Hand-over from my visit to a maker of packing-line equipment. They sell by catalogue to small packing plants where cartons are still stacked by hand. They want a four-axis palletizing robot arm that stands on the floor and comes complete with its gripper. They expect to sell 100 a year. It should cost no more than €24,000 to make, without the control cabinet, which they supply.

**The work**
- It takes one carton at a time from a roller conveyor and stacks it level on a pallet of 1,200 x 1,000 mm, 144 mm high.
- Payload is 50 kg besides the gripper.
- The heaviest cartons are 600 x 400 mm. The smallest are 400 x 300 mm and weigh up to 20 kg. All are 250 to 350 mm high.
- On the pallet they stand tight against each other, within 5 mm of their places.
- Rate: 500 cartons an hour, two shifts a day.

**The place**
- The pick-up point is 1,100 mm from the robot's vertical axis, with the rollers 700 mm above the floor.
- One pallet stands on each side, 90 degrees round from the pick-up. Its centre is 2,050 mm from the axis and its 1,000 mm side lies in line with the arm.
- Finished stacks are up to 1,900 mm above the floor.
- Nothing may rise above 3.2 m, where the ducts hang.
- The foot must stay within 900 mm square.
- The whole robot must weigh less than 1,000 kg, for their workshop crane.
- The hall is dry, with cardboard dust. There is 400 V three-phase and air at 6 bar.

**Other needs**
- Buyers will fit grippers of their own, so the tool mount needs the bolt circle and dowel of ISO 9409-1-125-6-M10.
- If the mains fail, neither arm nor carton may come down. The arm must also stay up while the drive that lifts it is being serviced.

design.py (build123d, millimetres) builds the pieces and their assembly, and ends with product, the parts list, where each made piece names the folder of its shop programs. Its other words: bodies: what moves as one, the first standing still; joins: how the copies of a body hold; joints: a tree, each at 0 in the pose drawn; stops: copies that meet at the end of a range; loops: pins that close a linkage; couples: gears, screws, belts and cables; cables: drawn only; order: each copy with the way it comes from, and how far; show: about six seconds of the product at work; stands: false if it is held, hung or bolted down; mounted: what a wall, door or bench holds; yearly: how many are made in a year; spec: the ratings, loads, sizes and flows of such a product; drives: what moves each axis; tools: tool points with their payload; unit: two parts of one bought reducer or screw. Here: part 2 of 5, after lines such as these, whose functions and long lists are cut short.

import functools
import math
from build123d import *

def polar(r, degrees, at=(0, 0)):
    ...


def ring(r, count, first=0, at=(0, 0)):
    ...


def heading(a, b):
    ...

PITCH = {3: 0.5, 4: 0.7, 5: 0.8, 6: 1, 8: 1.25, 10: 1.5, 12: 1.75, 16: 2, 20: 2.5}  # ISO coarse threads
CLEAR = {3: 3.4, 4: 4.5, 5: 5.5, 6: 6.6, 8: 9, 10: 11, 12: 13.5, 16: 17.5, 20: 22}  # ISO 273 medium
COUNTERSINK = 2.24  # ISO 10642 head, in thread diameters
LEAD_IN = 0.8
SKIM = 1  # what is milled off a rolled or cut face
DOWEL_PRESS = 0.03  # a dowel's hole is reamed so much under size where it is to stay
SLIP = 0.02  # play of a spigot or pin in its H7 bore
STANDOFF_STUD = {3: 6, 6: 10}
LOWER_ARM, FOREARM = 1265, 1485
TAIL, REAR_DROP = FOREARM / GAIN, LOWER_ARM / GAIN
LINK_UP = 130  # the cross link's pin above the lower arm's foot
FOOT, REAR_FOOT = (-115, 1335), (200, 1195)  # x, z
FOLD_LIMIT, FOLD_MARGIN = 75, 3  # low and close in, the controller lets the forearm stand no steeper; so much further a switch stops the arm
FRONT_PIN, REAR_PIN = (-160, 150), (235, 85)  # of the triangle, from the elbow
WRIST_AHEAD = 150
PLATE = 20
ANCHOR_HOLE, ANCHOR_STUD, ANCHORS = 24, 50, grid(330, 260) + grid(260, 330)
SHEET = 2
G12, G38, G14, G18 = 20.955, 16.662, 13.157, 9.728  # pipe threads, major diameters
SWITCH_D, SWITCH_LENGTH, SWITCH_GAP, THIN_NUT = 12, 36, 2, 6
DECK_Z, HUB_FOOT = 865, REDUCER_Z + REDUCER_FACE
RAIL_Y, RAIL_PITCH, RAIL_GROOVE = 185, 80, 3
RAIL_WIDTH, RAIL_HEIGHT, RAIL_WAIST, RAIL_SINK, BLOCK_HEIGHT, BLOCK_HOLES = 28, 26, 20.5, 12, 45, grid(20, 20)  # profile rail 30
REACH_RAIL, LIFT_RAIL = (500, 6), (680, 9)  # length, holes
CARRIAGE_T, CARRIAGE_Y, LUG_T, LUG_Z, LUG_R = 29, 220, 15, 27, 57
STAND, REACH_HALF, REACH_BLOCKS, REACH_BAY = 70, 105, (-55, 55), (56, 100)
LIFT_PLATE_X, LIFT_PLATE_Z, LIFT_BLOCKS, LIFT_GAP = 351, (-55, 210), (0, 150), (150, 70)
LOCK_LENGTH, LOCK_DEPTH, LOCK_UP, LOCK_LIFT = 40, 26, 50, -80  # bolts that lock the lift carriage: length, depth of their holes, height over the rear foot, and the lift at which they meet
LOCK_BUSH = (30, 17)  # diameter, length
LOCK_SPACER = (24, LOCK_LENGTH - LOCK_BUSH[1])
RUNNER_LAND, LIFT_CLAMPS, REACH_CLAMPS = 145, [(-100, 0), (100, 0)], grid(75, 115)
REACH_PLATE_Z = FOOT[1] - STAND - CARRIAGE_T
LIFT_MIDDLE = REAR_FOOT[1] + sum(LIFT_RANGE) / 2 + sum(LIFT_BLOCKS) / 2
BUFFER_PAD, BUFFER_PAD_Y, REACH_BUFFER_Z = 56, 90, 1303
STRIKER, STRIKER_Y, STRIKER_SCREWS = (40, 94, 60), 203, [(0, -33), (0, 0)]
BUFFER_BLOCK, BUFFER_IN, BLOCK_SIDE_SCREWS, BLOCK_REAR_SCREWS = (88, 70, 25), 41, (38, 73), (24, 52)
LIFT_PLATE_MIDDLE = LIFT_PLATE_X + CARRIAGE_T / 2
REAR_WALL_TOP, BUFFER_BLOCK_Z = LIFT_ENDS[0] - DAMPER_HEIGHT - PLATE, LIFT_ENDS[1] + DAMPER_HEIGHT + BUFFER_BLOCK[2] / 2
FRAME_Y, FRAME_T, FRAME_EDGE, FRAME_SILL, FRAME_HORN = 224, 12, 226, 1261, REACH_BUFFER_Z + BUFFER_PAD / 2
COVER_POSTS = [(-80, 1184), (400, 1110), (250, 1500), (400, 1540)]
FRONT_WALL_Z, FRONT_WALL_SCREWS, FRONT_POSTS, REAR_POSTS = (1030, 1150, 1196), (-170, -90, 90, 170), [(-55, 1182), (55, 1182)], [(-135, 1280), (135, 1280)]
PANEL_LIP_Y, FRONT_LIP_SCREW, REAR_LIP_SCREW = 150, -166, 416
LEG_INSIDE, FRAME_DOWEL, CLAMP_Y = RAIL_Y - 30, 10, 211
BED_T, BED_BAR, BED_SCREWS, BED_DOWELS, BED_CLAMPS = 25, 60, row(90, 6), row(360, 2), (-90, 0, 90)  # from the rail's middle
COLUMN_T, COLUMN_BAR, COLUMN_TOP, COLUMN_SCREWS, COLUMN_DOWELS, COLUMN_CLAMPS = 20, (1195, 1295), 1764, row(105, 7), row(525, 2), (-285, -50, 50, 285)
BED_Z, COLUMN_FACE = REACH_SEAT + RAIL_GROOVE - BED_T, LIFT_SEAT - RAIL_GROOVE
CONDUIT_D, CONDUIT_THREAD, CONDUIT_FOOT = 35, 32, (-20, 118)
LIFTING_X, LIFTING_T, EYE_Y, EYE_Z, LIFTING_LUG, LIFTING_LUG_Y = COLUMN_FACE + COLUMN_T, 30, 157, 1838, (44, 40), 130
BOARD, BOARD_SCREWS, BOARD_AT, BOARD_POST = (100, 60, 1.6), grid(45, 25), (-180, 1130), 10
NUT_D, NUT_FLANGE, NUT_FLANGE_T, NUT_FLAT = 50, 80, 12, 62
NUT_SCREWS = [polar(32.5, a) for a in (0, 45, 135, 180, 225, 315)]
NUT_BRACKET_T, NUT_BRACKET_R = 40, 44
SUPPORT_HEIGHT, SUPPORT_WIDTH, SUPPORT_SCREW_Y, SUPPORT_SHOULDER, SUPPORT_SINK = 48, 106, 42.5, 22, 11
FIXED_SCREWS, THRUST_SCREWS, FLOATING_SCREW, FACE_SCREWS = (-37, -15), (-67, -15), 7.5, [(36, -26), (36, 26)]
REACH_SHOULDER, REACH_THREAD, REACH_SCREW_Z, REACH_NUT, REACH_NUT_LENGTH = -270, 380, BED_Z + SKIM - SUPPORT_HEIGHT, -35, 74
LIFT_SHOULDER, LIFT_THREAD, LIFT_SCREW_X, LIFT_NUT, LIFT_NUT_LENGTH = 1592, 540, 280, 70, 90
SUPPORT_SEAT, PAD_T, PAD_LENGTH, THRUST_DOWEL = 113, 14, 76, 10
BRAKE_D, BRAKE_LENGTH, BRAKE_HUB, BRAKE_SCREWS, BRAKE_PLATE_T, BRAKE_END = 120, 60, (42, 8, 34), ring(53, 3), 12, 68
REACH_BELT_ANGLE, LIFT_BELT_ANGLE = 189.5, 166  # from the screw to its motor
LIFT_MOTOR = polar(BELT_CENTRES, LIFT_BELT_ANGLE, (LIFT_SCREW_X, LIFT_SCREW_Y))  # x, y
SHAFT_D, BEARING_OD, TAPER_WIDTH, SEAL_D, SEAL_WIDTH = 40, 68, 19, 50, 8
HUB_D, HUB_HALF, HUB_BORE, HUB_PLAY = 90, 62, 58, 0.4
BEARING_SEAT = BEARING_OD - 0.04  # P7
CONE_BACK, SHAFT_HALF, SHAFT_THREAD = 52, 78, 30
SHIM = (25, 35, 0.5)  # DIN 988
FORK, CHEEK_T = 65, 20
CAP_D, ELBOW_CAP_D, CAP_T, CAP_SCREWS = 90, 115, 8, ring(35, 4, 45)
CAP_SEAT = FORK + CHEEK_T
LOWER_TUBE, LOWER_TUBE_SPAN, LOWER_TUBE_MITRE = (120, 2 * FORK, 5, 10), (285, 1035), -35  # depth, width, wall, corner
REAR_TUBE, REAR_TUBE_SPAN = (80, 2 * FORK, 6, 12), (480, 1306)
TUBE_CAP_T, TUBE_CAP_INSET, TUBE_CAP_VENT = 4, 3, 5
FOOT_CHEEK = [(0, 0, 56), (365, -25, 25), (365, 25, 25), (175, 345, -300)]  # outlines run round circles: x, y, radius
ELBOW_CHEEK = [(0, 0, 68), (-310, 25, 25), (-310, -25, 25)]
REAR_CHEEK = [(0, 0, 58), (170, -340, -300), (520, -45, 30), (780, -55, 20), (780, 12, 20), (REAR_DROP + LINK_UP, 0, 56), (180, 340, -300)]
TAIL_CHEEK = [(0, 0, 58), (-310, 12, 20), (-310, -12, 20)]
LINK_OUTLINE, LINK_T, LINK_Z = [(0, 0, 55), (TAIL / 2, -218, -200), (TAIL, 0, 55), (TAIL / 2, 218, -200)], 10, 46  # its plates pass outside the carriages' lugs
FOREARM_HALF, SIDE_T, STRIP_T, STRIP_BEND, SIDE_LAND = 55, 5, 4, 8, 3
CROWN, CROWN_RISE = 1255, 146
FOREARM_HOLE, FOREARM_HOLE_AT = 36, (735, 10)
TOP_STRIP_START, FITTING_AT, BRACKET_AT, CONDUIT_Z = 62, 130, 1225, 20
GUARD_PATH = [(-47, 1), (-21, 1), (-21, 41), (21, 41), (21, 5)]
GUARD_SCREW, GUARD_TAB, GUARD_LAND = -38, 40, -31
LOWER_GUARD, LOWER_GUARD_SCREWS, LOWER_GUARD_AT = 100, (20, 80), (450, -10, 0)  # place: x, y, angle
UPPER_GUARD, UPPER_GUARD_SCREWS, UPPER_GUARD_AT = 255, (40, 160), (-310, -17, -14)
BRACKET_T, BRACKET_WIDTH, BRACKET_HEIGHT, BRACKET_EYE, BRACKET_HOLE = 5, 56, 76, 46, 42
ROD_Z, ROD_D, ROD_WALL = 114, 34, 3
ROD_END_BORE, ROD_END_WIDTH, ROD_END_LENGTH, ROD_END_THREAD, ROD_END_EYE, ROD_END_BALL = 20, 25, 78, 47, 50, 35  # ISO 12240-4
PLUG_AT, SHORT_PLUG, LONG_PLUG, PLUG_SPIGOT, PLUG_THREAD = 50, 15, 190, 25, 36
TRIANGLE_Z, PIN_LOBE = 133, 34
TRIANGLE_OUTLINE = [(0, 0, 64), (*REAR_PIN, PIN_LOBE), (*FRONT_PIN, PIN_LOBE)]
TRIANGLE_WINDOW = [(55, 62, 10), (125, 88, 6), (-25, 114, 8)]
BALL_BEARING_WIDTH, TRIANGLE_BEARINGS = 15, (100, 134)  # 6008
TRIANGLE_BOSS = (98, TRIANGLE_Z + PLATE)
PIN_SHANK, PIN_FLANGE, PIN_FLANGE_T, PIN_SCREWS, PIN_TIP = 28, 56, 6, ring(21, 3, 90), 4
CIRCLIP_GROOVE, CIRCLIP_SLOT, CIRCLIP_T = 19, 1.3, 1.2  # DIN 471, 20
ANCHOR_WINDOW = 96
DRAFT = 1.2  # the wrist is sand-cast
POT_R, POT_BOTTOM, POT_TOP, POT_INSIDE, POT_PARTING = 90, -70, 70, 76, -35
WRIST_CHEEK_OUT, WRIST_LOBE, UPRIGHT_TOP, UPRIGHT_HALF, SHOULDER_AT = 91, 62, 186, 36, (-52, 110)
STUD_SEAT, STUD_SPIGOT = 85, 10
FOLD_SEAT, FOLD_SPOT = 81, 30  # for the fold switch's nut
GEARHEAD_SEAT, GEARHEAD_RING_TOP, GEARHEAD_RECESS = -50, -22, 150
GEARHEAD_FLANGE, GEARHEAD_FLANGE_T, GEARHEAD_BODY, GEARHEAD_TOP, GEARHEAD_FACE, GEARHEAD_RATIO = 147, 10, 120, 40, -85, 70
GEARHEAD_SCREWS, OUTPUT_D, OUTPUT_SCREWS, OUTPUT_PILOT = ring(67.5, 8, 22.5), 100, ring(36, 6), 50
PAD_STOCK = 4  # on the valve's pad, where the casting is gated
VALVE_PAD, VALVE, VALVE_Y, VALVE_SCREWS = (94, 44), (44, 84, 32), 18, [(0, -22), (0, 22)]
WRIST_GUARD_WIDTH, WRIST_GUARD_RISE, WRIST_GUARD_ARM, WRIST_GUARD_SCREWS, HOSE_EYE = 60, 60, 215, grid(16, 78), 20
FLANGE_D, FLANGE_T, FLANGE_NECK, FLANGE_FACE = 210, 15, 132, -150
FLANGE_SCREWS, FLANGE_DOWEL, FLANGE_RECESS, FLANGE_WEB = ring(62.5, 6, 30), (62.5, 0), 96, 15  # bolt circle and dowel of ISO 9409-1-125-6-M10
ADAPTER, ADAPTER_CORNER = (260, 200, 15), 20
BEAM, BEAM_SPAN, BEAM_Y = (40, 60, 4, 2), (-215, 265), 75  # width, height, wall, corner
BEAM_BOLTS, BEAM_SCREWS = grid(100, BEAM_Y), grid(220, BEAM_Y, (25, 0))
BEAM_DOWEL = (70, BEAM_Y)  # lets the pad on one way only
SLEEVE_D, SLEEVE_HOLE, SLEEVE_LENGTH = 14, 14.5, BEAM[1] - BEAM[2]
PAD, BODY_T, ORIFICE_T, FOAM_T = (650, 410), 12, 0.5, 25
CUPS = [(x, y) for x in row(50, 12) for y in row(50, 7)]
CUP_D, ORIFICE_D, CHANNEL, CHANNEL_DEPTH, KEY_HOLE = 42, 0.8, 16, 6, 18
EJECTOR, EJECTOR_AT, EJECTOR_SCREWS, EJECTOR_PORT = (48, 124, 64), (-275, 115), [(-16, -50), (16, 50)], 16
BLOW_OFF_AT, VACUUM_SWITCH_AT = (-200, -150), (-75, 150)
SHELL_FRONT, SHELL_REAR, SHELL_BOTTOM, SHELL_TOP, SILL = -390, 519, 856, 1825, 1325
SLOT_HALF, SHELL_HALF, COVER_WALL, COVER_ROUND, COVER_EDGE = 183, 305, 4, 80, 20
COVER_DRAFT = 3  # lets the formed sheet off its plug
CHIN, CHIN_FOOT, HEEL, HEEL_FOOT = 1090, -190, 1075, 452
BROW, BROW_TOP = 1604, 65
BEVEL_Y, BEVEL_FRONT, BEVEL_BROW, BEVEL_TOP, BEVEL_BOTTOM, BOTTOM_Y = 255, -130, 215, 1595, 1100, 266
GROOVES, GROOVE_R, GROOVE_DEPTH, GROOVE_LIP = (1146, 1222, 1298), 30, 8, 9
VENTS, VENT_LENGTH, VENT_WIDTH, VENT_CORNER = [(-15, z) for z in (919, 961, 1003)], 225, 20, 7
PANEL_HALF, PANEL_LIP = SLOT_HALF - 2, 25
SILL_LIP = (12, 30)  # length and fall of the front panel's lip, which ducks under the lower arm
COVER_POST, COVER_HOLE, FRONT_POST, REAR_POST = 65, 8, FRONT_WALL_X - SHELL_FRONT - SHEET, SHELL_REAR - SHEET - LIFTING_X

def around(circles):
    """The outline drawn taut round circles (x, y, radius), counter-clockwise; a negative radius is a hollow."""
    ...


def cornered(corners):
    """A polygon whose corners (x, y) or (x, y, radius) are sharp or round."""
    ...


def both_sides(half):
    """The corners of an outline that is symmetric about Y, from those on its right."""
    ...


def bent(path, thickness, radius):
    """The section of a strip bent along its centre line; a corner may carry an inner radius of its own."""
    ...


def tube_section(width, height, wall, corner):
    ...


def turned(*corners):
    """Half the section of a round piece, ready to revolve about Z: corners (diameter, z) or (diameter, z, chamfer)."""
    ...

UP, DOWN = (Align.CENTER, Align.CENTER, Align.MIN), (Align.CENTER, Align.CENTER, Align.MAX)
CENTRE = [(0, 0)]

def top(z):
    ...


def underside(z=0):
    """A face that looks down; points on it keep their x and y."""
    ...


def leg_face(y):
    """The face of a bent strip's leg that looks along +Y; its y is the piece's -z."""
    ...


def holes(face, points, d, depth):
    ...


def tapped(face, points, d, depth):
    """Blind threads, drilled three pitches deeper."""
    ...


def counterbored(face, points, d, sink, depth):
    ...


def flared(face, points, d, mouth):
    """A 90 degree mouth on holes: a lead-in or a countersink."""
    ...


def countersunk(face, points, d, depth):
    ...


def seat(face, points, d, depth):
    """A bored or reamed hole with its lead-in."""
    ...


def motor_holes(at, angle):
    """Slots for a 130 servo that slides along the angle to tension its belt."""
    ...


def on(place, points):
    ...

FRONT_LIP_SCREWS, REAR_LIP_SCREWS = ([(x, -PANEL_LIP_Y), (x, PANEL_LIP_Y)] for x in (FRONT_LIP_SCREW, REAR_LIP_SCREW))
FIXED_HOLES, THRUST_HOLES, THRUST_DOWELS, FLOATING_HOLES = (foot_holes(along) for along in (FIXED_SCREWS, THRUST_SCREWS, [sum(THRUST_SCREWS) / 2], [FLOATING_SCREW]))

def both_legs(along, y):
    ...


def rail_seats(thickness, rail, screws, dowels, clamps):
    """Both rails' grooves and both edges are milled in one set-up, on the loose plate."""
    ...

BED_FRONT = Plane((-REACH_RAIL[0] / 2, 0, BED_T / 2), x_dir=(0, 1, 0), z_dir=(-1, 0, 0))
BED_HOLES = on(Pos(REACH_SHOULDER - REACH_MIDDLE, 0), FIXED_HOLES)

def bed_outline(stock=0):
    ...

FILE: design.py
def make_reach_bed():
    """One plate for both reach rails; the screw's fixed support hangs under its cross bar."""
    with BuildPart() as bed:
        extrude(bed_outline(), BED_T)
        rail_seats(BED_T, REACH_RAIL, BED_SCREWS, BED_DOWELS, BED_CLAMPS)
        Box(2 * REACH_RAIL[0], SUPPORT_SEAT, SKIM, align=UP, mode=Mode.SUBTRACT)
        holes(top(BED_T), BED_HOLES, 10, BED_T)
        tapped(BED_FRONT, [(y, 0) for y in FRONT_WALL_SCREWS], 10, 20)
    return bed.part


COLUMN_POSTS, COLUMN_HOLES = [(z - LIFT_MIDDLE, y) for y, z in REAR_POSTS], [hole for y in BLOCK_REAR_SCREWS for hole in both_legs([BUFFER_BLOCK_Z - LIFT_MIDDLE], FRAME_Y - y)]


def column_outline(stock=0):
    foot, (under, over), head = -LIFT_RAIL[0] / 2, (z - LIFT_MIDDLE for z in COLUMN_BAR), COLUMN_TOP - LIFT_MIDDLE
    return Rot(0, 0, -90) * cornered(both_sides([(LEG_INSIDE, under, 25), (LEG_INSIDE, foot, 3), (FRAME_Y + stock, foot), (FRAME_Y + stock, head), (LEG_INSIDE, head, 3), (LEG_INSIDE, over, 25)]))


def make_lift_column():
    """One plate for both lift rails; its cross bar ties the frames against the moment of the offset screw."""
    with BuildPart() as column:
        extrude(column_outline(), COLUMN_T)
        rail_seats(COLUMN_T, LIFT_RAIL, COLUMN_SCREWS, COLUMN_DOWELS, COLUMN_CLAMPS)
        holes(top(COLUMN_T), COLUMN_POSTS, 6, COLUMN_T)
        holes(top(COLUMN_T), COLUMN_HOLES, CLEAR[12], COLUMN_T)
    return column.part


PAD_HOLES, PAD_DOWELS = (on(Pos(-sum(THRUST_SCREWS) / 2, 0), points) for points in (THRUST_HOLES, THRUST_DOWELS))


def make_support_pad():
    """Lies under a support of the lift screw, and is faced to the gap measured with the nut run up to that support."""
    with BuildPart() as pad:
        Box(PAD_LENGTH, SUPPORT_WIDTH + 6, PAD_T, align=UP)
        holes(top(PAD_T), PAD_HOLES, CLEAR[10], PAD_T)
        holes(top(PAD_T), PAD_DOWELS, THRUST_DOWEL + SLIP, PAD_T)
    return pad.part


def make_brake_plate():
    """Hangs under the lift screw's floating support, and carries the screw's brake."""
    with BuildPart() as plate:
        with BuildSketch():
            with Locations((10, 0)):
                RectangleRounded(BRAKE_D - 18, SUPPORT_WIDTH, 6)
            Circle(BRAKE_HUB[0] / 2, mode=Mode.SUBTRACT)
        extrude(amount=BRAKE_PLATE_T)
        holes(top(BRAKE_PLATE_T), FACE_SCREWS, 8, BRAKE_PLATE_T)
        holes(top(BRAKE_PLATE_T), BRAKE_SCREWS, 6, BRAKE_PLATE_T)
    return plate.part


def make_motor_shelf():
    """Carries the lift motor; its tail lies along the outside of the right frame."""
    (x, y), edge, outside = LIFT_MOTOR, FRAME_EDGE, FRAME_Y + FRAME_T
    with BuildPart() as shelf:
        with BuildSketch():
            add(cornered([(x - 76, y - 74, 10), (edge, y - 74, 6), (edge, outside), (edge + 90, outside), (edge + 90, outside + 12), (LIFT_SCREW_X + 10, y + 80, 20), (x - 76, y + 74, 10)]))
            add(motor_holes(LIFT_MOTOR, LIFT_BELT_ANGLE), mode=Mode.SUBTRACT)
        extrude(amount=FRAME_T)
    return shelf.part


EYE_FACE = Plane((EYE_Y, EYE_Z, LIFTING_T / 2), x_dir=(1, 0, 0), z_dir=(0, 1, 0))
HORN_HOLES = [(FRAME_Y - y, BUFFER_BLOCK_Z) for y in BLOCK_REAR_SCREWS]


def make_lifting_horn():
    """Its screws pass the column into a buffer block."""
    foot, inner, outer = BUFFER_BLOCK_Z - 30, RAIL_Y - 28, RAIL_Y + 30
    with BuildPart() as horn:
        extrude(cornered([(inner, foot, 6), (outer, foot, 6), (outer, COLUMN_TOP, 20), (EYE_Y + 20, 1795, 20), (EYE_Y + 20, EYE_Z), (EYE_Y - 20, EYE_Z), (EYE_Y - 20, COLUMN_TOP, 30)]), LIFTING_T)
        holes(top(LIFTING_T), HORN_HOLES, CLEAR[12], LIFTING_T)
        tapped(EYE_FACE, CENTRE, 16, 31)
    return horn.part


def make_lifting_lug():
    """With the front eyes, four slings bring the hook over the centre of gravity."""
    with BuildPart() as lug_:
        Box(*LIFTING_LUG, LIFTING_T, align=UP)
        holes(top(LIFTING_T), CENTRE, 16, LIFTING_T)
    return lug_.part


def make_buffer_pad():
    """Welded on the edge of a plate, which takes the blow in its own plane."""
    with BuildPart() as pad:
        with BuildSketch():
            RectangleRounded(BUFFER_PAD, BUFFER_PAD, 16)
        extrude(amount=PLATE)
        holes(top(PLATE), CENTRE, 12, PLATE)
    return pad.part


BLOCK_BUFFER, BLOCK_BACK = (COLUMN_FACE - LIFT_PLATE_MIDDLE, BUFFER_IN), Plane((0, 0, 0), x_dir=(0, 1, 0), z_dir=(-1, 0, 0))


def make_buffer_block():
    """Screwed into the corner between a frame and the column, over the lift carriage."""
    length, width, thick = BUFFER_BLOCK
    with BuildPart() as block:
        extrude(cornered([(0, 0, 2), (length, 0), (length, width, 28), (0, width)]), thick / 2, both=True)
        holes(top(thick / 2), [BLOCK_BUFFER], 12, thick)
        tapped(Plane.XZ, [(x, 0) for x in BLOCK_SIDE_SCREWS], 12, 21)
        tapped(BLOCK_BACK, [(y, 0) for y in BLOCK_REAR_SCREWS], 12, 23)
    return block.part


def make_lock_bush():
    """Welded into a side frame, which is too thin for the lock bolt's thread."""
    with BuildPart() as bush:
        Cylinder(LOCK_BUSH[0] / 2, LOCK_BUSH[1], align=UP)
        holes(top(LOCK_BUSH[1]), CENTRE, 16, LOCK_BUSH[1])
    return bush.part


def make_lock_spacer():
    """Keeps a lock bolt clear of the lift carriage, and is taken off to lock it."""
    with BuildPart() as spacer:
        Cylinder(LOCK_SPACER[0] / 2, LOCK_SPACER[1], align=UP)
        holes(top(LOCK_SPACER[1]), CENTRE, CLEAR[16], LOCK_SPACER[1])
    return spacer.part


def make_switch_board():
    with BuildPart() as board:
        Box(*BOARD, align=UP)
        holes(top(BOARD[2]), BOARD_SCREWS, 3.2, BOARD[2])
    return board.part


# ======== Carriages ========

REACH_PLATE_HOLES = [p for x in REACH_BLOCKS for y in (-RAIL_Y, RAIL_Y) for p in on(Pos(x, y), BLOCK_HOLES)]
LIFT_PLATE_HOLES = [p for y in (-RAIL_Y, RAIL_Y) for z in LIFT_BLOCKS for p in on(Pos(y, z), BLOCK_HOLES)]


STRIKER_HOLES = [(x, way * (STRIKER_Y + y)) for way in (-1, 1) for x, y in STRIKER_SCREWS]


def make_reach_plate():
    """The bay in its rear edge clears the rear arm's foot. Only the lands for the runner blocks are skimmed, clear of the nut's bracket."""
    half = [(*REACH_BAY, 10), (REACH_HALF, REACH_BAY[1], 3), (REACH_HALF, CARRIAGE_Y, 3), (-REACH_HALF, CARRIAGE_Y, 3)]
    with BuildPart() as plate:
        extrude(top(-SKIM) * cornered(half + [(x, -y, r) for x, y, r in half[::-1]]), CARRIAGE_T + SKIM)
        with PolarLocations(RUNNER_LAND, 2, 90):
            Box(CARRIAGE_Y, 4 * REACH_HALF, SKIM, align=(Align.MIN, Align.CENTER, Align.MAX), mode=Mode.SUBTRACT)
        counterbored(top(CARRIAGE_T), REACH_PLATE_HOLES, 8, 8, CARRIAGE_T)
        for points, d in (([CONDUIT_FOOT], CONDUIT_THREAD), (STRIKER_HOLES, 16), (REACH_CLAMPS, CLEAR[8])):
            holes(top(CARRIAGE_T), points, d, CARRIAGE_T + SKIM)
    return plate.part


def make_striker():
    """Reaches out from the reach carriage over a frame, between its two buffers."""
    with BuildPart() as block:
        Box(*STRIKER, align=UP)
        holes(top(STRIKER[2]), STRIKER_SCREWS, CLEAR[16], STRIKER[2])
    return block.part


def make_lift_plate():
    """U-shaped, so that the rear arm and the lower rod can lean back through it. Both arms are skimmed for the runner blocks."""
    (low, high), (gap, sill) = LIFT_PLATE_Z, LIFT_GAP
    with BuildPart() as plate:
        extrude(cornered(both_sides([(CARRIAGE_Y, low, 3), (CARRIAGE_Y, high, 3), (gap, high, 3), (gap, sill, 25)])), CARRIAGE_T + SKIM)
        with PolarLocations(RUNNER_LAND, 2), Locations((0, 0, CARRIAGE_T)):
            Box(CARRIAGE_Y, 4 * high, SKIM, align=(Align.MIN, Align.CENTER, Align.MIN), mode=Mode.SUBTRACT)
        counterbored(underside(), LIFT_PLATE_HOLES, 8, 8, CARRIAGE_T)
        holes(underside(), LIFT_CLAMPS, CLEAR[8], CARRIAGE_T + SKIM)
        for side in (-1, 1):
            holes(Plane((side * CARRIAGE_Y, LOCK_UP, CARRIAGE_T / 2), x_dir=(0, 1, 0), z_dir=(side, 0, 0)), CENTRE, CLEAR[16], LOCK_DEPTH)
    return plate.part


def lug(toward, low, high):
    """Holds a pivot hub at the origin on a plate that lies so far along +X."""
    reach = lambda y: heading((0, 0), (toward, y)) + math.copysign(math.degrees(math.acos(LUG_R / math.hypot(toward, y))), y)
    with BuildPart() as plate:
        with BuildSketch():
            Circle(LUG_R)
            Polygon(polar(LUG_R, reach(low)), (toward, low), (toward, high), polar(LUG_R, reach(high)), align=None)
            Circle((HUB_D + HUB_PLAY) / 2, mode=Mode.SUBTRACT)
        extrude(amount=LUG_T)
    return plate.part


def make_reach_lug():
    return lug(STAND, -90, REACH_BAY[0] - 7)


def make_lift_lug():
    return lug(LIFT_PLATE_X - REAR_FOOT[0], LIFT_PLATE_Z[0] + 8, LIFT_GAP[1] - 8)


def nut_bracket(toward, half):
    """Takes a ball nut at the origin, its flange under z = 0, and is welded to a plate that lies so far along +X."""
    r = NUT_BRACKET_R
    with BuildPart() as block:
        extrude(cornered([(-r, -r, 20), (r, -r, 20 * (half > r)), (toward, -half), (toward, half), (r, r, 20 * (half > r)), (-r, r, 20)]), NUT_BRACKET_T)
        seat(underside(), CENTRE, NUT_D + 0.1, NUT_BRACKET_T)
        tapped(underside(), NUT_SCREWS, 8, 16)
    return block.part


def make_reach_nut_bracket():
    return nut_bracket(REACH_PLATE_Z - SKIM - REACH_SCREW_Z, 70)


def make_lift_nut_bracket():
    return nut_bracket(LIFT_PLATE_X - LIFT_SCREW_X, NUT_BRACKET_R)


def pin_holes(points):
    for point in points:
        seat(top(PLATE), [point], PIN_SHANK, PLATE)
        holes(top(PLATE), on(Pos(*point), PIN_SCREWS), 5, PLATE)


def make_rod_anchor():
    """Stands on the reach carriage and holds the lower rod's pin. The window lets the foot's cap through."""
    with BuildPart() as plate:
        with BuildSketch():
            add(around([(0, 0, 66), (80, -52, 12), (*REAR_PIN, PIN_LOBE - 2)]))
            Polygon((-95, -STAND), (95, -STAND), (95, -40), polar(66, 155), align=None)
            Circle(ANCHOR_WINDOW / 2, mode=Mode.SUBTRACT)
        extrude(amount=PLATE)
        pin_holes([REAR_PIN])
    return plate.part


# ======== Pivots ========


def make_pivot_hub():
    """Bored for its two cups and seals after it is welded in."""
    cup = CONE_BACK - TAPER_WIDTH
    with BuildPart() as hub:
        revolve(turned((HUB_D, -HUB_HALF, 1), (HUB_D, HUB_HALF, 1), (BEARING_SEAT, HUB_HALF, LEAD_IN), (BEARING_SEAT, cup), (HUB_BORE, cup),
                       (HUB_BORE, -cup), (BEARING_SEAT, -cup), (BEARING_SEAT, -HUB_HALF, LEAD_IN)), Axis.Z)
    return hub.part


def shaft(length):
    with BuildPart() as part:
        revolve(turned((0, 0), (SHAFT_D - SLIP / 2, 0, 1), (SHAFT_D - SLIP / 2, length, 1), (0, length)), Axis.Z)
        tapped(top(length), CENTRE, 12, SHAFT_THREAD)
        tapped(underside(), CENTRE, 12, SHAFT_THREAD)
    return part.part


TRIANGLE_SPIGOT = 3
PIVOT_SHAFT, ELBOW_SHAFT = 2 * SHAFT_HALF - SHIM[2], SHAFT_HALF + TRIANGLE_BEARINGS[1] + BALL_BEARING_WIDTH - TRIANGLE_SPIGOT - SHIM[2]


def make_pivot_shaft():
    """Both caps are drawn against its ends; a shim at the left one is chosen to set the bearings' preload."""
    return shaft(PIVOT_SHAFT)


def make_elbow_shaft():
    return shaft(ELBOW_SHAFT)


def cap_section(d):
    """The flange lies on z = 0; the sleeve passes the cheek, carries the seal's lip and bears on the cone."""
    nose, floor = CONE_BACK - CAP_SEAT, SHAFT_HALF - CAP_SEAT
    return turned((CLEAR[12], CAP_T), (d, CAP_T, 1), (d, 0), (SEAL_D - SLIP, 0), (SEAL_D - SLIP, nose, 1), (SHAFT_D, nose, 0.5), (SHAFT_D, floor), (CLEAR[12], floor))


def cap(d):
    with BuildPart() as part:
        revolve(cap_section(d), Axis.Z)
        flared(top(CAP_T), CENTRE, CLEAR[12], COUNTERSINK * 12)
        countersunk(top(CAP_T), CAP_SCREWS, 6, CAP_T)
    return part.part


def make_pivot_cap():
    return cap(CAP_D)


def make_wrist_cap():
    """A pivot cap that is painted with its seats masked, where the others are blackened."""
    return cap(CAP_D)


def make_elbow_cap():
    return cap(ELBOW_CAP_D)


def sleeve(length):
    with BuildPart() as part:
        revolve(turned((SHAFT_D, 0, 0.5), (SEAL_D - SLIP, 0, 1), (SEAL_D - SLIP, length, 1), (SHAFT_D, length, 0.5)), Axis.Z)
    return part.part


def make_elbow_sleeve():
    return sleeve(TRIANGLE_BEARINGS[0] - CONE_BACK)


def make_bearing_spacer():
    return sleeve(TRIANGLE_BEARINGS[1] - TRIANGLE_BEARINGS[0] - BALL_BEARING_WIDTH)


def make_triangle_cap():
    """Bears on the outer 6008 at z = 0 and takes the end of the elbow shaft."""
    under = TRIANGLE_BOSS[1] + 1 - TRIANGLE_BEARINGS[1] - BALL_BEARING_WIDTH
    with BuildPart() as part:
        revolve(turned((CLEAR[12], under + CAP_T), (CAP_D, under + CAP_T, 1), (CAP_D, under), (SEAL_D, under), (SEAL_D, 0), (SHAFT_D - 0.1, 0),
                       (SHAFT_D - 0.1, -TRIANGLE_SPIGOT, 0.5), (CLEAR[12], -TRIANGLE_SPIGOT)), Axis.Z)
        flared(top(under + CAP_T), CENTRE, CLEAR[12], COUNTERSINK * 12)
    return part.part


# ======== Arms ========


def guard_screws(at, along):
    return on(Pos(*at[:2]) * Rot(0, 0, at[2]), [(x, -GUARD_SCREW) for x in along])


def make_lower_arm_tube():
    """The mitre at its foot lets the cross link fold up."""
    start, end = LOWER_TUBE_SPAN
    with BuildPart() as tube:
        extrude(Plane.YZ.offset(start - FORK) * tube_section(*LOWER_TUBE), end - start + FORK)
        split(bisect_by=Plane((start, 0, 0), z_dir=(*polar(1, -LOWER_TUBE_MITRE), 0)))
        holes(underside(-FORK), guard_screws(LOWER_GUARD_AT, LOWER_GUARD_SCREWS), 5, LOWER_TUBE[2])
    return tube.part


def make_rear_arm_tube():
    with BuildPart() as tube:
        extrude(Plane.YZ.offset(REAR_TUBE_SPAN[0]) * tube_section(*REAR_TUBE), REAR_TUBE_SPAN[1] - REAR_TUBE_SPAN[0])
    return tube.part


def tube_cap(depth, width, wall, corner, vent=0):
    with BuildPart() as plate:
        with BuildSketch():
            RectangleRounded(depth - 2 * TUBE_CAP_INSET, width - 2 * TUBE_CAP_INSET, corner - TUBE_CAP_INSET)
            if vent:
                Circle(vent / 2, mode=Mode.SUBTRACT)
        extrude(amount=TUBE_CAP_T)
    return plate.part


def make_lower_arm_cap():
    return tube_cap(*LOWER_TUBE)


def make_foot_cap():
    """Closes the lower arm's mitre and keeps its section square as the waist swings; vented"""
    depth, *section = LOWER_TUBE
    return tube_cap(depth / math.cos(math.radians(LOWER_TUBE_MITRE)), *section, TUBE_CAP_VENT)


def make_rear_arm_cap():
    """Vented, as the tube is welded shut at both ends."""
    return tube_cap(*REAR_TUBE, TUBE_CAP_VENT)


def cheek(outline, pivots, more=()):
    """One side of a fork; its seats are bored after welding. more: the threads of a guard."""
    with BuildPart() as plate:
        extrude(around(outline), CHEEK_T)
        for x in pivots:
            seat(top(CHEEK_T), [(x, 0)], SEAL_D, CHEEK_T)
            flared(underside(), [(x, 0)], SEAL_D, SEAL_D + 2 * LEAD_IN)
        holes(top(CHEEK_T), [p for x in pivots for p in on(Pos(x, 0), CAP_SCREWS)], 6, CHEEK_T)
        if more:
            holes(top(CHEEK_T), more, 5, CHEEK_T)
    return plate.part


def make_foot_cheek():
    return cheek(FOOT_CHEEK, (0, LINK_UP))


def make_elbow_cheek():
    return cheek(ELBOW_CHEEK, (0,), guard_screws(UPPER_GUARD_AT, UPPER_GUARD_SCREWS))


def make_rear_cheek():
    return cheek(REAR_CHEEK, (0, REAR_DROP + LINK_UP))


def make_tail_cheek():
    return cheek(TAIL_CHEEK, (0,))


def make_link_plate():
    with BuildPart() as plate:
        extrude(around(LINK_OUTLINE), LINK_T)
        holes(top(LINK_T), [(0, 0), (TAIL, 0)], HUB_D + HUB_PLAY, LINK_T)
    return plate.part


# The forearm's origin is the wrist pivot. Its strips lie on the end hubs, between the side plates.
FOREARM_HUBS = [(0, 0), (FOREARM, 0), (FOREARM + TAIL, 0)]
STRIP_R, STRIP_WIDTH = (HUB_D + HUB_PLAY + STRIP_T) / 2, 2 * (FOREARM_HALF - SIDE_T)
TOP_SLOPE = heading((0, 0), (CROWN, CROWN_RISE)) - math.degrees(math.asin(STRIP_R / math.hypot(CROWN, CROWN_RISE)))
TAIL_SLOPE = heading((CROWN, CROWN_RISE), FOREARM_HUBS[2]) + math.degrees(math.asin(STRIP_R / math.dist((CROWN, CROWN_RISE), FOREARM_HUBS[2])))
TOP_STRIP_PATH = [polar(TOP_STRIP_START, TOP_SLOPE, polar(STRIP_R, TOP_SLOPE + 90)), (CROWN, CROWN_RISE), polar(STRIP_R, TAIL_SLOPE + 90, FOREARM_HUBS[2])]
TOP_FACE = Plane((*polar(STRIP_R + STRIP_T / 2, TOP_SLOPE + 90), CONDUIT_Z), x_dir=(*polar(1, TOP_SLOPE), 0), z_dir=(*polar(1, TOP_SLOPE + 90), 0))


def make_forearm_side():
    rim = STRIP_T / 2 + SIDE_LAND
    with BuildPart() as plate:
        extrude(around([(0, 0, STRIP_R + rim), (*FOREARM_HUBS[2], STRIP_R + rim), (CROWN, CROWN_RISE - STRIP_BEND, rim + STRIP_BEND)]), SIDE_T)
        holes(top(SIDE_T), FOREARM_HUBS, HUB_D + HUB_PLAY, SIDE_T)
        holes(top(SIDE_T), [FOREARM_HOLE_AT], FOREARM_HOLE, SIDE_T)
    return plate.part


def make_forearm_top():
    """Stops short of the wrist hub: the wrist's leads come out there."""
    with BuildPart() as strip:
        extrude(bent(TOP_STRIP_PATH, STRIP_T, STRIP_BEND), STRIP_WIDTH / 2, both=True)
        holes(TOP_FACE, [(FITTING_AT, 0)], CONDUIT_THREAD, STRIP_T)
    return strip.part


def make_forearm_bottom():
    with BuildPart() as strip:
        Box(FOREARM + TAIL, STRIP_WIDTH, STRIP_T, align=(Align.MIN, Align.CENTER, Align.MIN))
    return strip.part


def conduit_guard(length, screws):
    with BuildPart() as guard:
        extrude(bent(GUARD_PATH, SHEET, SHEET), length)
        holes(leg_face(SHEET), [(GUARD_SCREW, -z) for z in screws], CLEAR[5], SHEET)
    return guard.part


def make_lower_guard():
    return conduit_guard(LOWER_GUARD, LOWER_GUARD_SCREWS)


def make_upper_guard():
    """Its flange is cut back to a tab for each screw."""
    ends = [-GUARD_TAB] + [z + way * GUARD_TAB / 2 for z in UPPER_GUARD_SCREWS for way in (-1, 1)] + [UPPER_GUARD + GUARD_TAB]
    with BuildPart() as guard:
        add(conduit_guard(UPPER_GUARD, UPPER_GUARD_SCREWS))
        with BuildSketch(leg_face(0)):
            for start, end in zip(ends[::2], ends[1::2]):
                with Locations((GUARD_LAND, -start)):
                    RectangleRounded(GUARD_TAB, end - start, 4, align=Align.MAX)
        extrude(amount=SHEET, mode=Mode.SUBTRACT)
    return guard.part


def make_conduit_bracket():
    half = BRACKET_WIDTH / 2
    with BuildPart() as bracket:
        extrude(cornered([(-half, 0), (half, 0), (half, BRACKET_HEIGHT, 20), (-half, BRACKET_HEIGHT, 20)]), BRACKET_T)
        holes(top(BRACKET_T), [(0, BRACKET_EYE)], BRACKET_HOLE, BRACKET_T)
    return bracket.part


# ======== Levelling linkage ========


def make_triangle_plate():
    with BuildPart() as plate:
        with BuildSketch():
            add(around(TRIANGLE_OUTLINE))
            add(around(TRIANGLE_WINDOW), mode=Mode.SUBTRACT)
            Circle((HUB_D + HUB_PLAY) / 2, mode=Mode.SUBTRACT)
        extrude(amount=PLATE)
        pin_holes([FRONT_PIN, REAR_PIN])
    return plate.part


def make_triangle_boss():
    start, end = TRIANGLE_BOSS
    inner, outer = TRIANGLE_BEARINGS[0] + BALL_BEARING_WIDTH - start, TRIANGLE_BEARINGS[1] - start
    with BuildPart() as boss:
        revolve(turned((HUB_D, 0, 1), (HUB_D, end - start, 1), (BEARING_SEAT, end - start, LEAD_IN), (BEARING_SEAT, outer), (HUB_BORE + 2, outer),
                       (HUB_BORE + 2, inner), (BEARING_SEAT, inner), (BEARING_SEAT, 0, LEAD_IN)), Axis.Z)
    return boss.part


def journal(shoulder, way):
    """Corners of a rod end's journal with its circlip groove, from the shoulder to the tip."""
    d, groove = ROD_END_BORE - SLIP, shoulder + way * ROD_END_WIDTH
    tip = groove + way * PIN_TIP
    return [(d, shoulder), (d, groove), (CIRCLIP_GROOVE, groove), (CIRCLIP_GROOVE, groove + way * CIRCLIP_SLOT), (d, groove + way * CIRCLIP_SLOT), (d, tip, LEAD_IN), (0, tip)]


PIN_SHOULDER, STUD_SHOULDER = ROD_Z + ROD_END_WIDTH / 2 - TRIANGLE_Z - PLATE, ROD_Z - ROD_END_WIDTH / 2 - STUD_SEAT


def make_rod_pin():
    """Goes in from the outside of the triangle or the anchor; the flange lies on z = 0."""
    with BuildPart() as pin:
        revolve(turned((0, PIN_FLANGE_T), (PIN_FLANGE, PIN_FLANGE_T, 0.5), (PIN_FLANGE, 0), (PIN_SHANK - SLIP, 0), (PIN_SHANK - SLIP, PIN_SHOULDER, 1.5), *journal(PIN_SHOULDER, -1)), Axis.Z)
        countersunk(top(PIN_FLANGE_T), PIN_SCREWS, 5, PIN_FLANGE_T)
    return pin.part


def make_rod_stud():
    """Stands out from the wrist's left upright."""
    with BuildPart() as stud:
        revolve(turned((0, -STUD_SPIGOT), (PIN_SHANK - SLIP, -STUD_SPIGOT, LEAD_IN), (PIN_SHANK - SLIP, 0), (PIN_FLANGE, 0), (PIN_FLANGE, PIN_FLANGE_T, 0.5), (PIN_SHANK, PIN_FLANGE_T),
                       (PIN_SHANK, STUD_SHOULDER, 1.5), *journal(STUD_SHOULDER, 1)), Axis.Z)
        countersunk(top(PIN_FLANGE_T), PIN_SCREWS, 5, PIN_FLANGE_T)
    return stud.part


UPPER_TUBE, LOWER_ROD_TUBE = FOREARM - 2 * PLUG_AT - SHORT_PLUG - LONG_PLUG, LOWER_ARM - 2 * (PLUG_AT + SHORT_PLUG)


def rod_tube(length):
    with BuildPart() as tube:
        with BuildSketch():
            Circle(ROD_D / 2)
            Circle(ROD_D / 2 - ROD_WALL, mode=Mode.SUBTRACT)
        extrude(amount=length)
    return tube.part


def make_upper_rod_tube():
    return rod_tube(UPPER_TUBE)


def make_lower_rod_tube():
    return rod_tube(LOWER_ROD_TUBE)


def plug_section(collar, core=0):
    spigot = ROD_D - 2 * ROD_WALL - 0.4
    return turned((core, 0), (ROD_D, 0, 1), (ROD_D, collar, 1), (spigot, collar), (spigot, collar + PLUG_SPIGOT, 1), (core, collar + PLUG_SPIGOT))


def make_rod_plug():
    """Tapped through, M20 x 1.5."""
    with BuildPart() as plug:
        revolve(plug_section(SHORT_PLUG, ROD_END_BORE), Axis.Z)
    return plug.part


def make_rod_shank():
    """The long pale end of the upper rod, tapped M20 x 1.5."""
    with BuildPart() as plug:
        revolve(plug_section(LONG_PLUG), Axis.Z)
        holes(underside(), CENTRE, ROD_END_BORE, PLUG_THREAD)
        holes(underside(), CENTRE, ROD_END_BORE - 1.5, PLUG_THREAD + 5)
    return plug.part


# ======== Wrist and gripper ========

# The wrist's origin is its pivot, with Y up. POT has its origin on the fourth axis and its z up.
POT = Plane((-WRIST_AHEAD, 0, 0), x_dir=(1, 0, 0), z_dir=(0, 1, 0))

VALVE_FACE = Plane((-WRIST_AHEAD - VALVE_PAD[0], POT_PARTING, 0), x_dir=(0, 0, 1), z_dir=(-1, 0, 0))
VALVE_HOLES = on(Pos(0, VALVE_Y - POT_PARTING), VALVE_SCREWS)


def drafted(size, y, way=-1, angle=DRAFT):
    """A half width at height y, given at the parting."""
    return size + way * abs(y - POT_PARTING) * math.tan(math.radians(angle))


def wrist_casting(stock=0):
    """The pot with its two cheeks, parted across the pot. stock lies on the gearhead's seat."""
    inside = lambda d, y: (2 * drafted(d / 2, y, 1, 2), y)
    outside = lambda y: (2 * drafted(POT_R, y), y)
    front, rear = FRONT_PIN[0] - UPRIGHT_HALF, FRONT_PIN[0] + UPRIGHT_HALF
    lean = lambda y: drafted(0, y, 1)
    with BuildPart() as cheeks:
        extrude(cornered([(front, POT_PARTING), (front + lean(POT_BOTTOM), POT_BOTTOM), (5, POT_BOTTOM, 30), (WRIST_LOBE, POT_PARTING), (WRIST_LOBE - lean(30), 30, 45), (*SHOULDER_AT, 40),
                          (rear + lean(UPRIGHT_TOP), SHOULDER_AT[1], 14), (rear + lean(SHOULDER_AT[1]), UPRIGHT_TOP, 8), (front + lean(UPRIGHT_TOP), UPRIGHT_TOP, 8)]), WRIST_CHEEK_OUT + 1, both=True)
        with BuildSketch(Plane.YZ) as walls:
            heights = (POT_BOTTOM - 1, POT_PARTING, UPRIGHT_TOP + 1)
            add(cornered([(y, drafted(FORK, y, 1)) for y in heights] + [(y, drafted(WRIST_CHEEK_OUT, y)) for y in heights[::-1]]))
            mirror(about=Plane.XZ)
        extrude(amount=2 * WRIST_AHEAD, both=True, mode=Mode.INTERSECT)
    with BuildPart() as casting:
        revolve(POT.location * turned((0, POT_BOTTOM), outside(POT_BOTTOM), outside(POT_PARTING), outside(POT_TOP), (0, POT_TOP)), Axis(POT.origin, POT.z_dir))
        with BuildSketch(POT.offset(POT_PARTING)):
            with Locations((-VALVE_PAD[0] - PAD_STOCK, 0)):
                Rectangle(VALVE_PAD[0] + PAD_STOCK - POT_INSIDE - 4, VALVE_PAD[1], align=(Align.MIN, Align.CENTER))
        extrude(amount=POT_TOP - POT_PARTING, taper=DRAFT)
        bore, recess = GEARHEAD_BODY - 8, GEARHEAD_RECESS - 10
        hollow = turned((0, POT_BOTTOM), inside(recess, POT_BOTTOM), (*inside(recess, GEARHEAD_SEAT - stock), 2), inside(bore, GEARHEAD_SEAT - stock), inside(bore, POT_PARTING),
                        inside(bore, GEARHEAD_RING_TOP), (*inside(2 * POT_INSIDE - 4, GEARHEAD_RING_TOP), 6), inside(2 * POT_INSIDE - 4, POT_TOP), (0, POT_TOP))
        revolve(POT.location * hollow, Axis(POT.origin, POT.z_dir), mode=Mode.SUBTRACT)
        add(cheeks.part)
        for angle, radius in ((math.degrees(math.asin(FORK / POT_R)), 6), (math.degrees(math.acos((front + WRIST_AHEAD) / POT_R)), 4)):  # where the cheeks meet the pot
            corner = polar(POT_R, angle, (-WRIST_AHEAD, 0))
            fillet(casting.edges().filter_by(lambda edge: math.dist(((edge @ 0.5).X, abs((edge @ 0.5).Z)), corner) < 4 and abs((edge % 0.5).Y) > 0.9), radius)
    return casting.part


POT_FOOT, POT_SEAT = (Plane((-WRIST_AHEAD, y, 0), x_dir=(1, 0, 0), z_dir=(0, -1, 0)) for y in (POT_BOTTOM, GEARHEAD_SEAT))
STUD_SCREWS, UPRIGHT_SCREWS = on(Pos(*FRONT_PIN) * Rot(0, 0, 180), PIN_SCREWS), on(Pos(FRONT_PIN[0] + WRIST_AHEAD, 0), WRIST_GUARD_SCREWS)
FOLD_SWITCH = on(Rot(0, 0, FOLD_LIMIT + FOLD_MARGIN + TOP_SLOPE), [(65, STRIP_R + STRIP_T / 2 + SIDE_LAND)])  # the forearm's upper edge comes to cover it


def make_wrist_body():
    with BuildPart() as body:
        add(wrist_casting())
        split(bisect_by=VALVE_FACE, keep=Keep.BOTTOM)
        holes(POT_FOOT, CENTRE, GEARHEAD_RECESS, GEARHEAD_SEAT - POT_BOTTOM)
        seat(POT_SEAT, CENTRE, GEARHEAD_BODY, GEARHEAD_RING_TOP - GEARHEAD_SEAT)
        tapped(POT_SEAT, GEARHEAD_SCREWS, 6, 18)
        for face in (top(CAP_SEAT), underside(-CAP_SEAT)):
            holes(face.offset(CAP_T), CENTRE, CAP_D + 2, CAP_T)
            seat(face, CENTRE, SEAL_D, CHEEK_T)
            holes(face, CAP_SCREWS, 6, CHEEK_T)
        holes(top(STUD_SEAT + CAP_T), [FRONT_PIN], PIN_FLANGE + 2, CAP_T)
        seat(top(STUD_SEAT), [FRONT_PIN], PIN_SHANK, CHEEK_T)
        holes(top(STUD_SEAT), STUD_SCREWS, 5, CHEEK_T)
        holes(underside(-WRIST_CHEEK_OUT), FOLD_SWITCH, FOLD_SPOT, WRIST_CHEEK_OUT - FOLD_SEAT)
        holes(underside(-FOLD_SEAT), FOLD_SWITCH, SWITCH_D, CHEEK_T)
        tapped(POT.offset(UPRIGHT_TOP), UPRIGHT_SCREWS, 5, 10)
        tapped(VALVE_FACE, VALVE_HOLES, 5, 10)
    return body.part


WRIST_GUARD_PATH = [(-WRIST_GUARD_ARM, 1), (-FORK, 1), (-45, WRIST_GUARD_RISE), (45, WRIST_GUARD_RISE), (FORK, 1), (CAP_SEAT + 3, 1)]


def make_wrist_guard():
    """Bridges the uprights over the motor; its long foot has an eye for the hoses of other grippers."""
    with BuildPart() as guard:
        extrude(bent(WRIST_GUARD_PATH, SHEET, SHEET), WRIST_GUARD_WIDTH / 2, both=True)
        fillet(guard.edges().filter_by(Axis.Y).group_by(Axis.X)[0], 20)
        holes(leg_face(SHEET), [(y, x) for x, y in WRIST_GUARD_SCREWS], CLEAR[5], SHEET)
        holes(leg_face(SHEET), [(25 - WRIST_GUARD_ARM, 0)], HOSE_EYE, SHEET)
    return guard.part


FLANGE_HEIGHT = GEARHEAD_FACE - FLANGE_FACE


def make_tool_flange():
    """The bolt circle and dowel of ISO 9409-1-125-6-M10 lie on z = 0; the spigot on top centres it on the gearhead's output."""
    with BuildPart() as flange:
        revolve(turned((FLANGE_RECESS, 0, 1), (FLANGE_D, 0, 1), (FLANGE_D, FLANGE_T, 2), (FLANGE_NECK + 20, FLANGE_T), (FLANGE_NECK, FLANGE_T + 10), (FLANGE_NECK, FLANGE_HEIGHT, 1),
                       (OUTPUT_PILOT - SLIP, FLANGE_HEIGHT), (OUTPUT_PILOT - SLIP, FLANGE_HEIGHT + 5, LEAD_IN), (25, FLANGE_HEIGHT + 5), (25, FLANGE_HEIGHT - FLANGE_WEB),
                       (FLANGE_RECESS, FLANGE_HEIGHT - FLANGE_WEB)), Axis.Z)
        holes(top(FLANGE_HEIGHT), OUTPUT_SCREWS, CLEAR[8], FLANGE_WEB)
        holes(underside(), FLANGE_SCREWS, 10, FLANGE_T + 3)
        holes(underside(), FLANGE_SCREWS, 10 - PITCH[10], FLANGE_T + 7.5)
        holes(underside(), [FLANGE_DOWEL], 10 - DOWEL_PRESS, 12)
    return flange.part


def make_gripper_adapter():
    length, width, thick = ADAPTER
    with BuildPart() as plate:
        with BuildSketch():
            RectangleRounded(length, width, ADAPTER_CORNER)
            Circle(FLANGE_RECESS / 2, mode=Mode.SUBTRACT)
        extrude(amount=thick)
        countersunk(underside(), FLANGE_SCREWS, 10, thick)
        holes(top(thick), [FLANGE_DOWEL], 10 + SLIP, thick)
        holes(top(thick), BEAM_BOLTS, 8, thick)
        holes(top(thick), [BEAM_DOWEL], 8 - DOWEL_PRESS, thick)
    return plate.part


BEAM_HOLES = [(x, 0) for x, y in BEAM_BOLTS + BEAM_SCREWS if y > 0]


def make_gripper_beam():
    with BuildPart() as beam:
        extrude(Plane.YZ.offset(BEAM_SPAN[0]) * tube_section(*BEAM), BEAM_SPAN[1] - BEAM_SPAN[0])
        holes(top(BEAM[1] / 2), BEAM_HOLES, CLEAR[8], BEAM[1])
        holes(top(BEAM[1] / 2), [(BEAM_DOWEL[0], 0)], CLEAR[8], BEAM[2])
        holes(underside(-BEAM[1] / 2), BEAM_HOLES, SLEEVE_HOLE, BEAM[2])
    return beam.part


def make_beam_sleeve():
    """Stands on the gripper's body, inside a beam, so that the screw doesn't crush the tube."""
    with BuildPart() as part:
        revolve(turned((CLEAR[8], 0), (SLEEVE_D, 0, 0.3), (SLEEVE_D, SLEEVE_LENGTH, 0.3), (CLEAR[8], SLEEVE_LENGTH)), Axis.Z)
    return part.part


CUP_X, CUP_Y = CUPS[-1]
CHANNELS = [((-CUP_X, y), (CUP_X, y)) for x, y in CUPS if x == CUP_X] + [((x, -CUP_Y), (x, CUP_Y)) for x in (-CUP_X, CUP_X)]


def make_gripper_body():
    """The channels in its underside lead the vacuum from the ejector to every orifice."""
    with BuildPart() as body:
        with BuildSketch():
            RectangleRounded(*PAD, 5)
        extrude(amount=BODY_T)
        with BuildSketch():
            for a, b in CHANNELS:
                SlotCenterPoint(((a[0] + b[0]) / 2, (a[1] + b[1]) / 2), b, CHANNEL)
        extrude(amount=CHANNEL_DEPTH, mode=Mode.SUBTRACT)
        counterbored(underside(), BEAM_BOLTS, 8, 7, BODY_T)
        for points, d in ((BEAM_SCREWS, 8), (on(Pos(*EJECTOR_AT), EJECTOR_SCREWS), 5), ([EJECTOR_AT], EJECTOR_PORT - 2), ([BLOW_OFF_AT], G14), ([VACUUM_SWITCH_AT], G18)):
            holes(top(BODY_T), points, d, BODY_T)
    return body.part


def make_orifice_plate():
    """Bonded to the body, it seals the channels. Its small holes limit the leak where the carton leaves foam uncovered."""
    with BuildPart() as plate:
        with BuildSketch():
            RectangleRounded(*PAD, 5)
        extrude(amount=ORIFICE_T)
        for points, d in ((CUPS, ORIFICE_D), (BEAM_BOLTS, KEY_HOLE)):
            holes(top(ORIFICE_T), points, d, ORIFICE_T)
    return plate.part


def make_foam_pad():
    with BuildPart() as foam:
        with BuildSketch():
            RectangleRounded(*PAD, 5)
            with Locations(*CUPS):
                Circle(CUP_D / 2, mode=Mode.SUBTRACT)
            with Locations(*BEAM_BOLTS):
                Circle(KEY_HOLE / 2, mode=Mode.SUBTRACT)
        extrude(amount=FOAM_T)
    return foam.part


# ======== Shell ========

# A cover has X to the rear, Y up and Z outward from its rim; the left one is drawn, the right one is its mirror image.
COVER_DEPTH = SHELL_HALF - SLOT_HALF


def facet(a, b, lean, height=0):
    """The plane through the line a to b at that height, its normal to the right of the line and raised by lean."""
    flat, rise = polar(1, lean)
    return Plane((*a, height), z_dir=(*polar(flat, heading(a, b) - 90), rise))


@functools.cache
def cover_core():
    """The cover's facets, each set in by the radius of its edges."""
    edge, bevel = BEVEL_Y - SLOT_HALF, lambda width, y=BEVEL_Y: math.degrees(math.atan2(width, SHELL_HALF - y))
    rim = [(HEEL_FOOT, SHELL_BOTTOM), (SHELL_REAR, HEEL), (SHELL_REAR, SHELL_TOP), (BROW_TOP, SHELL_TOP), (SHELL_FRONT, BROW), (SHELL_FRONT, CHIN), (CHIN_FOOT, SHELL_BOTTOM)]
    facets = [facet(a, b, COVER_DRAFT) for a, b in zip(rim, rim[1:])] + [top(COVER_DEPTH)]
    facets += [facet(rim[2], rim[3], bevel(SHELL_TOP - BEVEL_TOP), edge), facet(rim[3], rim[4], bevel(BEVEL_BROW), edge), facet(rim[4], rim[5], bevel(BEVEL_FRONT - SHELL_FRONT), edge),
               facet(rim[6], rim[0], bevel(BEVEL_BOTTOM - SHELL_BOTTOM, BOTTOM_Y), BOTTOM_Y - SLOT_HALF)]
    with BuildPart() as core:
        with Locations((SHELL_FRONT, SHELL_BOTTOM - COVER_ROUND, -COVER_DEPTH)):
            Box(SHELL_REAR - SHELL_FRONT, SHELL_TOP, 2 * COVER_DEPTH, align=Align.MIN)
        for plane in facets:
            split(bisect_by=plane.offset(-COVER_ROUND), keep=Keep.BOTTOM)
    return core.part


@functools.cache
def cover_skin(inset, below=0):
    """All that lies inside the cover's outer face, or inside a face so much further in; it reaches so far below the rim."""
    floor = facet((0, SHELL_BOTTOM), (1, SHELL_BOTTOM), COVER_DRAFT).offset(-inset)
    belt = cover_core().intersect(Plane.XZ.offset(-GROOVES[1]))
    with BuildPart() as skin:
        add(cover_core())
        offset(amount=COVER_ROUND - inset)
        split(bisect_by=floor, keep=Keep.BOTTOM)
        fillet(skin.faces().filter_by(floor).edges(), COVER_EDGE - inset)
        path = belt.faces()[0].outer_wire().offset_2d(COVER_ROUND + GROOVE_R - GROOVE_DEPTH)
        groove = Solid.sweep(Face(Wire.make_circle(GROOVE_R + inset, Plane(path @ 0, z_dir=path % 0))), path)
        with Locations(*[(0, z - GROOVES[1]) for z in GROOVES]):
            add(groove, mode=Mode.SUBTRACT)
        split(bisect_by=top(-below))
        lip = math.sqrt((GROOVE_R + inset) ** 2 - (GROOVE_R - GROOVE_DEPTH + inset) ** 2)
        for y in (z + way * lip for z in GROOVES for way in (-1, 1)):
            fillet(skin.edges().filter_by(lambda edge: all(abs((edge @ t).Y - y) < 0.01 for t in (0, 1))), GROOVE_LIP - inset)
    return skin.part


@functools.cache
def make_left_cover():
    with BuildPart() as cover:
        add(cover_skin(0))
        add(cover_skin(COVER_WALL, 1), mode=Mode.SUBTRACT)
        with BuildSketch():
            with Locations(*VENTS):
                RectangleRounded(VENT_LENGTH, VENT_WIDTH, VENT_CORNER)
        extrude(amount=COVER_DEPTH, mode=Mode.SUBTRACT)
        holes(top(COVER_DEPTH), COVER_POSTS, COVER_HOLE, COVER_WALL + 1)
    return cover.part


def make_right_cover():
    with BuildPart() as cover:
        add(mirror(make_left_cover(), Plane.YZ, mode=Mode.PRIVATE))
    return cover.part


def panel_path(x, knee, foot, lip, length=PANEL_LIP, fall=0):
    """A panel's centre line: the sill's lip, the upright, the slope and the lip under the deck."""
    way = math.copysign(1, x)
    inner, under = x - way * SHEET / 2, DECK_Z - SHEET / 2
    toe = foot + (x - foot) * (under - SHELL_BOTTOM) / (knee - SHELL_BOTTOM) - way * SHEET / 2
    crest = (inner, SILL - 2 * SHEET + 1.5 * SHEET * math.tan(math.radians(45 + fall / 2)))
    return [polar(length, 90 + way * (90 + fall), crest), crest, (inner, knee, COVER_ROUND - SHEET), (toe, under), (lip - way * 14, under)]


FRONT_PANEL_PATH, REAR_PANEL_PATH = panel_path(SHELL_FRONT, CHIN, CHIN_FOOT, FRONT_LIP_SCREW, *SILL_LIP), panel_path(SHELL_REAR, HEEL, HEEL_FOOT, REAR_LIP_SCREW)


def shell_panel(path, posts, lip_screws):
    with BuildPart() as panel:
        extrude(bent(path, SHEET, SHEET), PANEL_HALF, both=True)
        holes(Plane.YZ.offset(path[1][0] + SHEET / 2), [(z, y) for y, z in posts], CLEAR[6], SHEET)
        holes(leg_face(DECK_Z), lip_screws, CLEAR[6], SHEET)
    return panel.part


def make_front_panel():
    return shell_panel(FRONT_PANEL_PATH, FRONT_POSTS, FRONT_LIP_SCREWS)


def make_rear_panel():
    return shell_panel(REAR_PANEL_PATH, REAR_POSTS, REAR_LIP_SCREWS)


# ======== Bought parts ========

SOCKET_HEAD = {3: (5.5, 2.5), 4: (7, 3), 5: (8.5, 4), 6: (10, 5), 8: (13, 6), 10: (16, 8), 12: (18, 10), 16: (24, 14)}  # head, key
BUTTON_HEAD = {5: (9.5, 2.75, 3), 6: (10.5, 3.3, 4)}  # head, height, key
SUNK_KEY = {5: 3, 6: 4, 10: 6, 12: 8}
HEXAGON = {8: (13, 5.3, 6.8), 12: (18, 7.5, 10.8), 16: (24, 10, 14.8), 20: (30, 12.5, 18)}  # across flats, head, nut
WASHER = {8: (8.4, 16, 1.6), 12: (13, 24, 2.5), 20: (21, 37, 3)}
COVER_WASHER = (6.4, 18, 1.6)  # ISO 7093
LUG_PALM, LUG_MOUTH = 1.7, Pos(18, 0, 2.75) * Rot(0, 90, 0)


def hexagon(flats, z, height, mode=Mode.ADD):
    extrude(top(z) * cornered(ring(flats / math.sqrt(3), 6)), height, mode=mode)


@functools.cache
def make_socket_screw(d, length):
    head, key = SOCKET_HEAD[d]
    with BuildPart() as screw:
        revolve(turned((0, -length), (d, -length), (d, 0), (head, 0), (head, d, d / 10), (0, d)), Axis.Z)
        hexagon(key, d / 2, d, Mode.SUBTRACT)
    return screw.part


@functools.cache
def make_button_screw(d, length):
    head, height, key = BUTTON_HEAD[d]
    with BuildPart() as screw:
        revolve(turned((0, -length), (d, -length), (d, 0), (head, 0), (head, height / 5), (0.8 * head, 0.7 * height), (head / 2, height), (0, height)), Axis.Z)
        hexagon(key, height / 3, height, Mode.SUBTRACT)
    return screw.part


@functools.cache
def make_sunk_screw(d, length):
    with BuildPart() as screw:
        revolve(turned((0, -length), (d, -length), (d, (1 - COUNTERSINK) * d / 2), (COUNTERSINK * d, 0), (0, 0)), Axis.Z)
        hexagon(SUNK_KEY[d], -0.36 * d, d, Mode.SUBTRACT)
    return screw.part


@functools.cache
def make_set_screw(d, length):
    with BuildPart() as screw:
        Cylinder(d / 2, length, align=DOWN)
        hexagon(d / 2, -d / 2, d, Mode.SUBTRACT)
    return screw.part


@functools.cache
def make_bolt(d, length):
    with BuildPart() as bolt:
        Cylinder(d / 2, length, align=DOWN)
        hexagon(HEXAGON[d][0], 0, HEXAGON[d][1])
    return bolt.part


@functools.cache
def make_nut(d, thin=False):
    height = d / 2 if thin else HEXAGON[d][2]
    with BuildPart() as nut:
        hexagon(HEXAGON[d][0], 0, height)
        holes(top(height), CENTRE, d, height)
    return nut.part


@functools.cache
def make_locking_nut():
    """ISO 7040, M8."""
    height = HEXAGON[8][2]
    with BuildPart() as nut:
        add(make_nut(8))
        revolve(turned((8, height), (12.2, height), (12.2, height + 2.4, 0.9), (8, height + 2.4)), Axis.Z)
    return nut.part


@functools.cache
def make_washer(bore, outside, thickness):
    with BuildPart() as washer:
        Cylinder(outside / 2, thickness, align=UP)
        holes(top(thickness), CENTRE, bore, thickness)
    return washer.part


@functools.cache
def make_dowel(d, length):
    with BuildPart() as pin:
        revolve(turned((0, 0), (d, 0, 0.5), (d, length, 0.5), (0, length)), Axis.Z)
    return pin.part


@functools.cache
def make_anchor_stud():
    """Of a bonded anchor, only the part that stands out of the floor"""
    with BuildPart() as stud:
        Cylinder(10, ANCHOR_STUD, align=DOWN)
    return stud.part


@functools.cache
def make_standoff(d, length):
    with BuildPart() as post:
        hexagon(SOCKET_HEAD[d][0], 0, length)
        Cylinder(d / 2, STANDOFF_STUD[d], align=DOWN)
        holes(top(length), CENTRE, d, 2 * d)
    return post.part


@functools.cache
def make_circlip(groove, lug):
    """DIN 471."""
    with BuildPart() as clip:
        with BuildSketch():
            with Locations((0, lug / 8)):
                Circle(groove / 2 + lug / 2)
            with Locations((0, -groove / 2 - lug / 3)):
                Rectangle(3 * lug, lug)
            Circle(groove / 2, mode=Mode.SUBTRACT)
            Rectangle(lug - 1, groove, align=(Align.CENTER, Align.MAX), mode=Mode.SUBTRACT)
            with Locations((-lug, -groove / 2 - lug / 3), (lug, -groove / 2 - lug / 3)):
                Circle(1, mode=Mode.SUBTRACT)
        extrude(amount=CIRCLIP_T)
    return clip.part


@functools.cache
def make_eye_bolt():
    """DIN 580, M16."""
    with BuildPart() as bolt:
        revolve(turned((0, -27), (16, -27, 1), (16, 0), (35, 0), (35, 5), (8, 12), (0, 12)), Axis.Z)
        with Locations(Pos(0, 0, 30.5) * Rot(90, 0, 0)):
            Torus(24.5, 7)
    return bolt.part
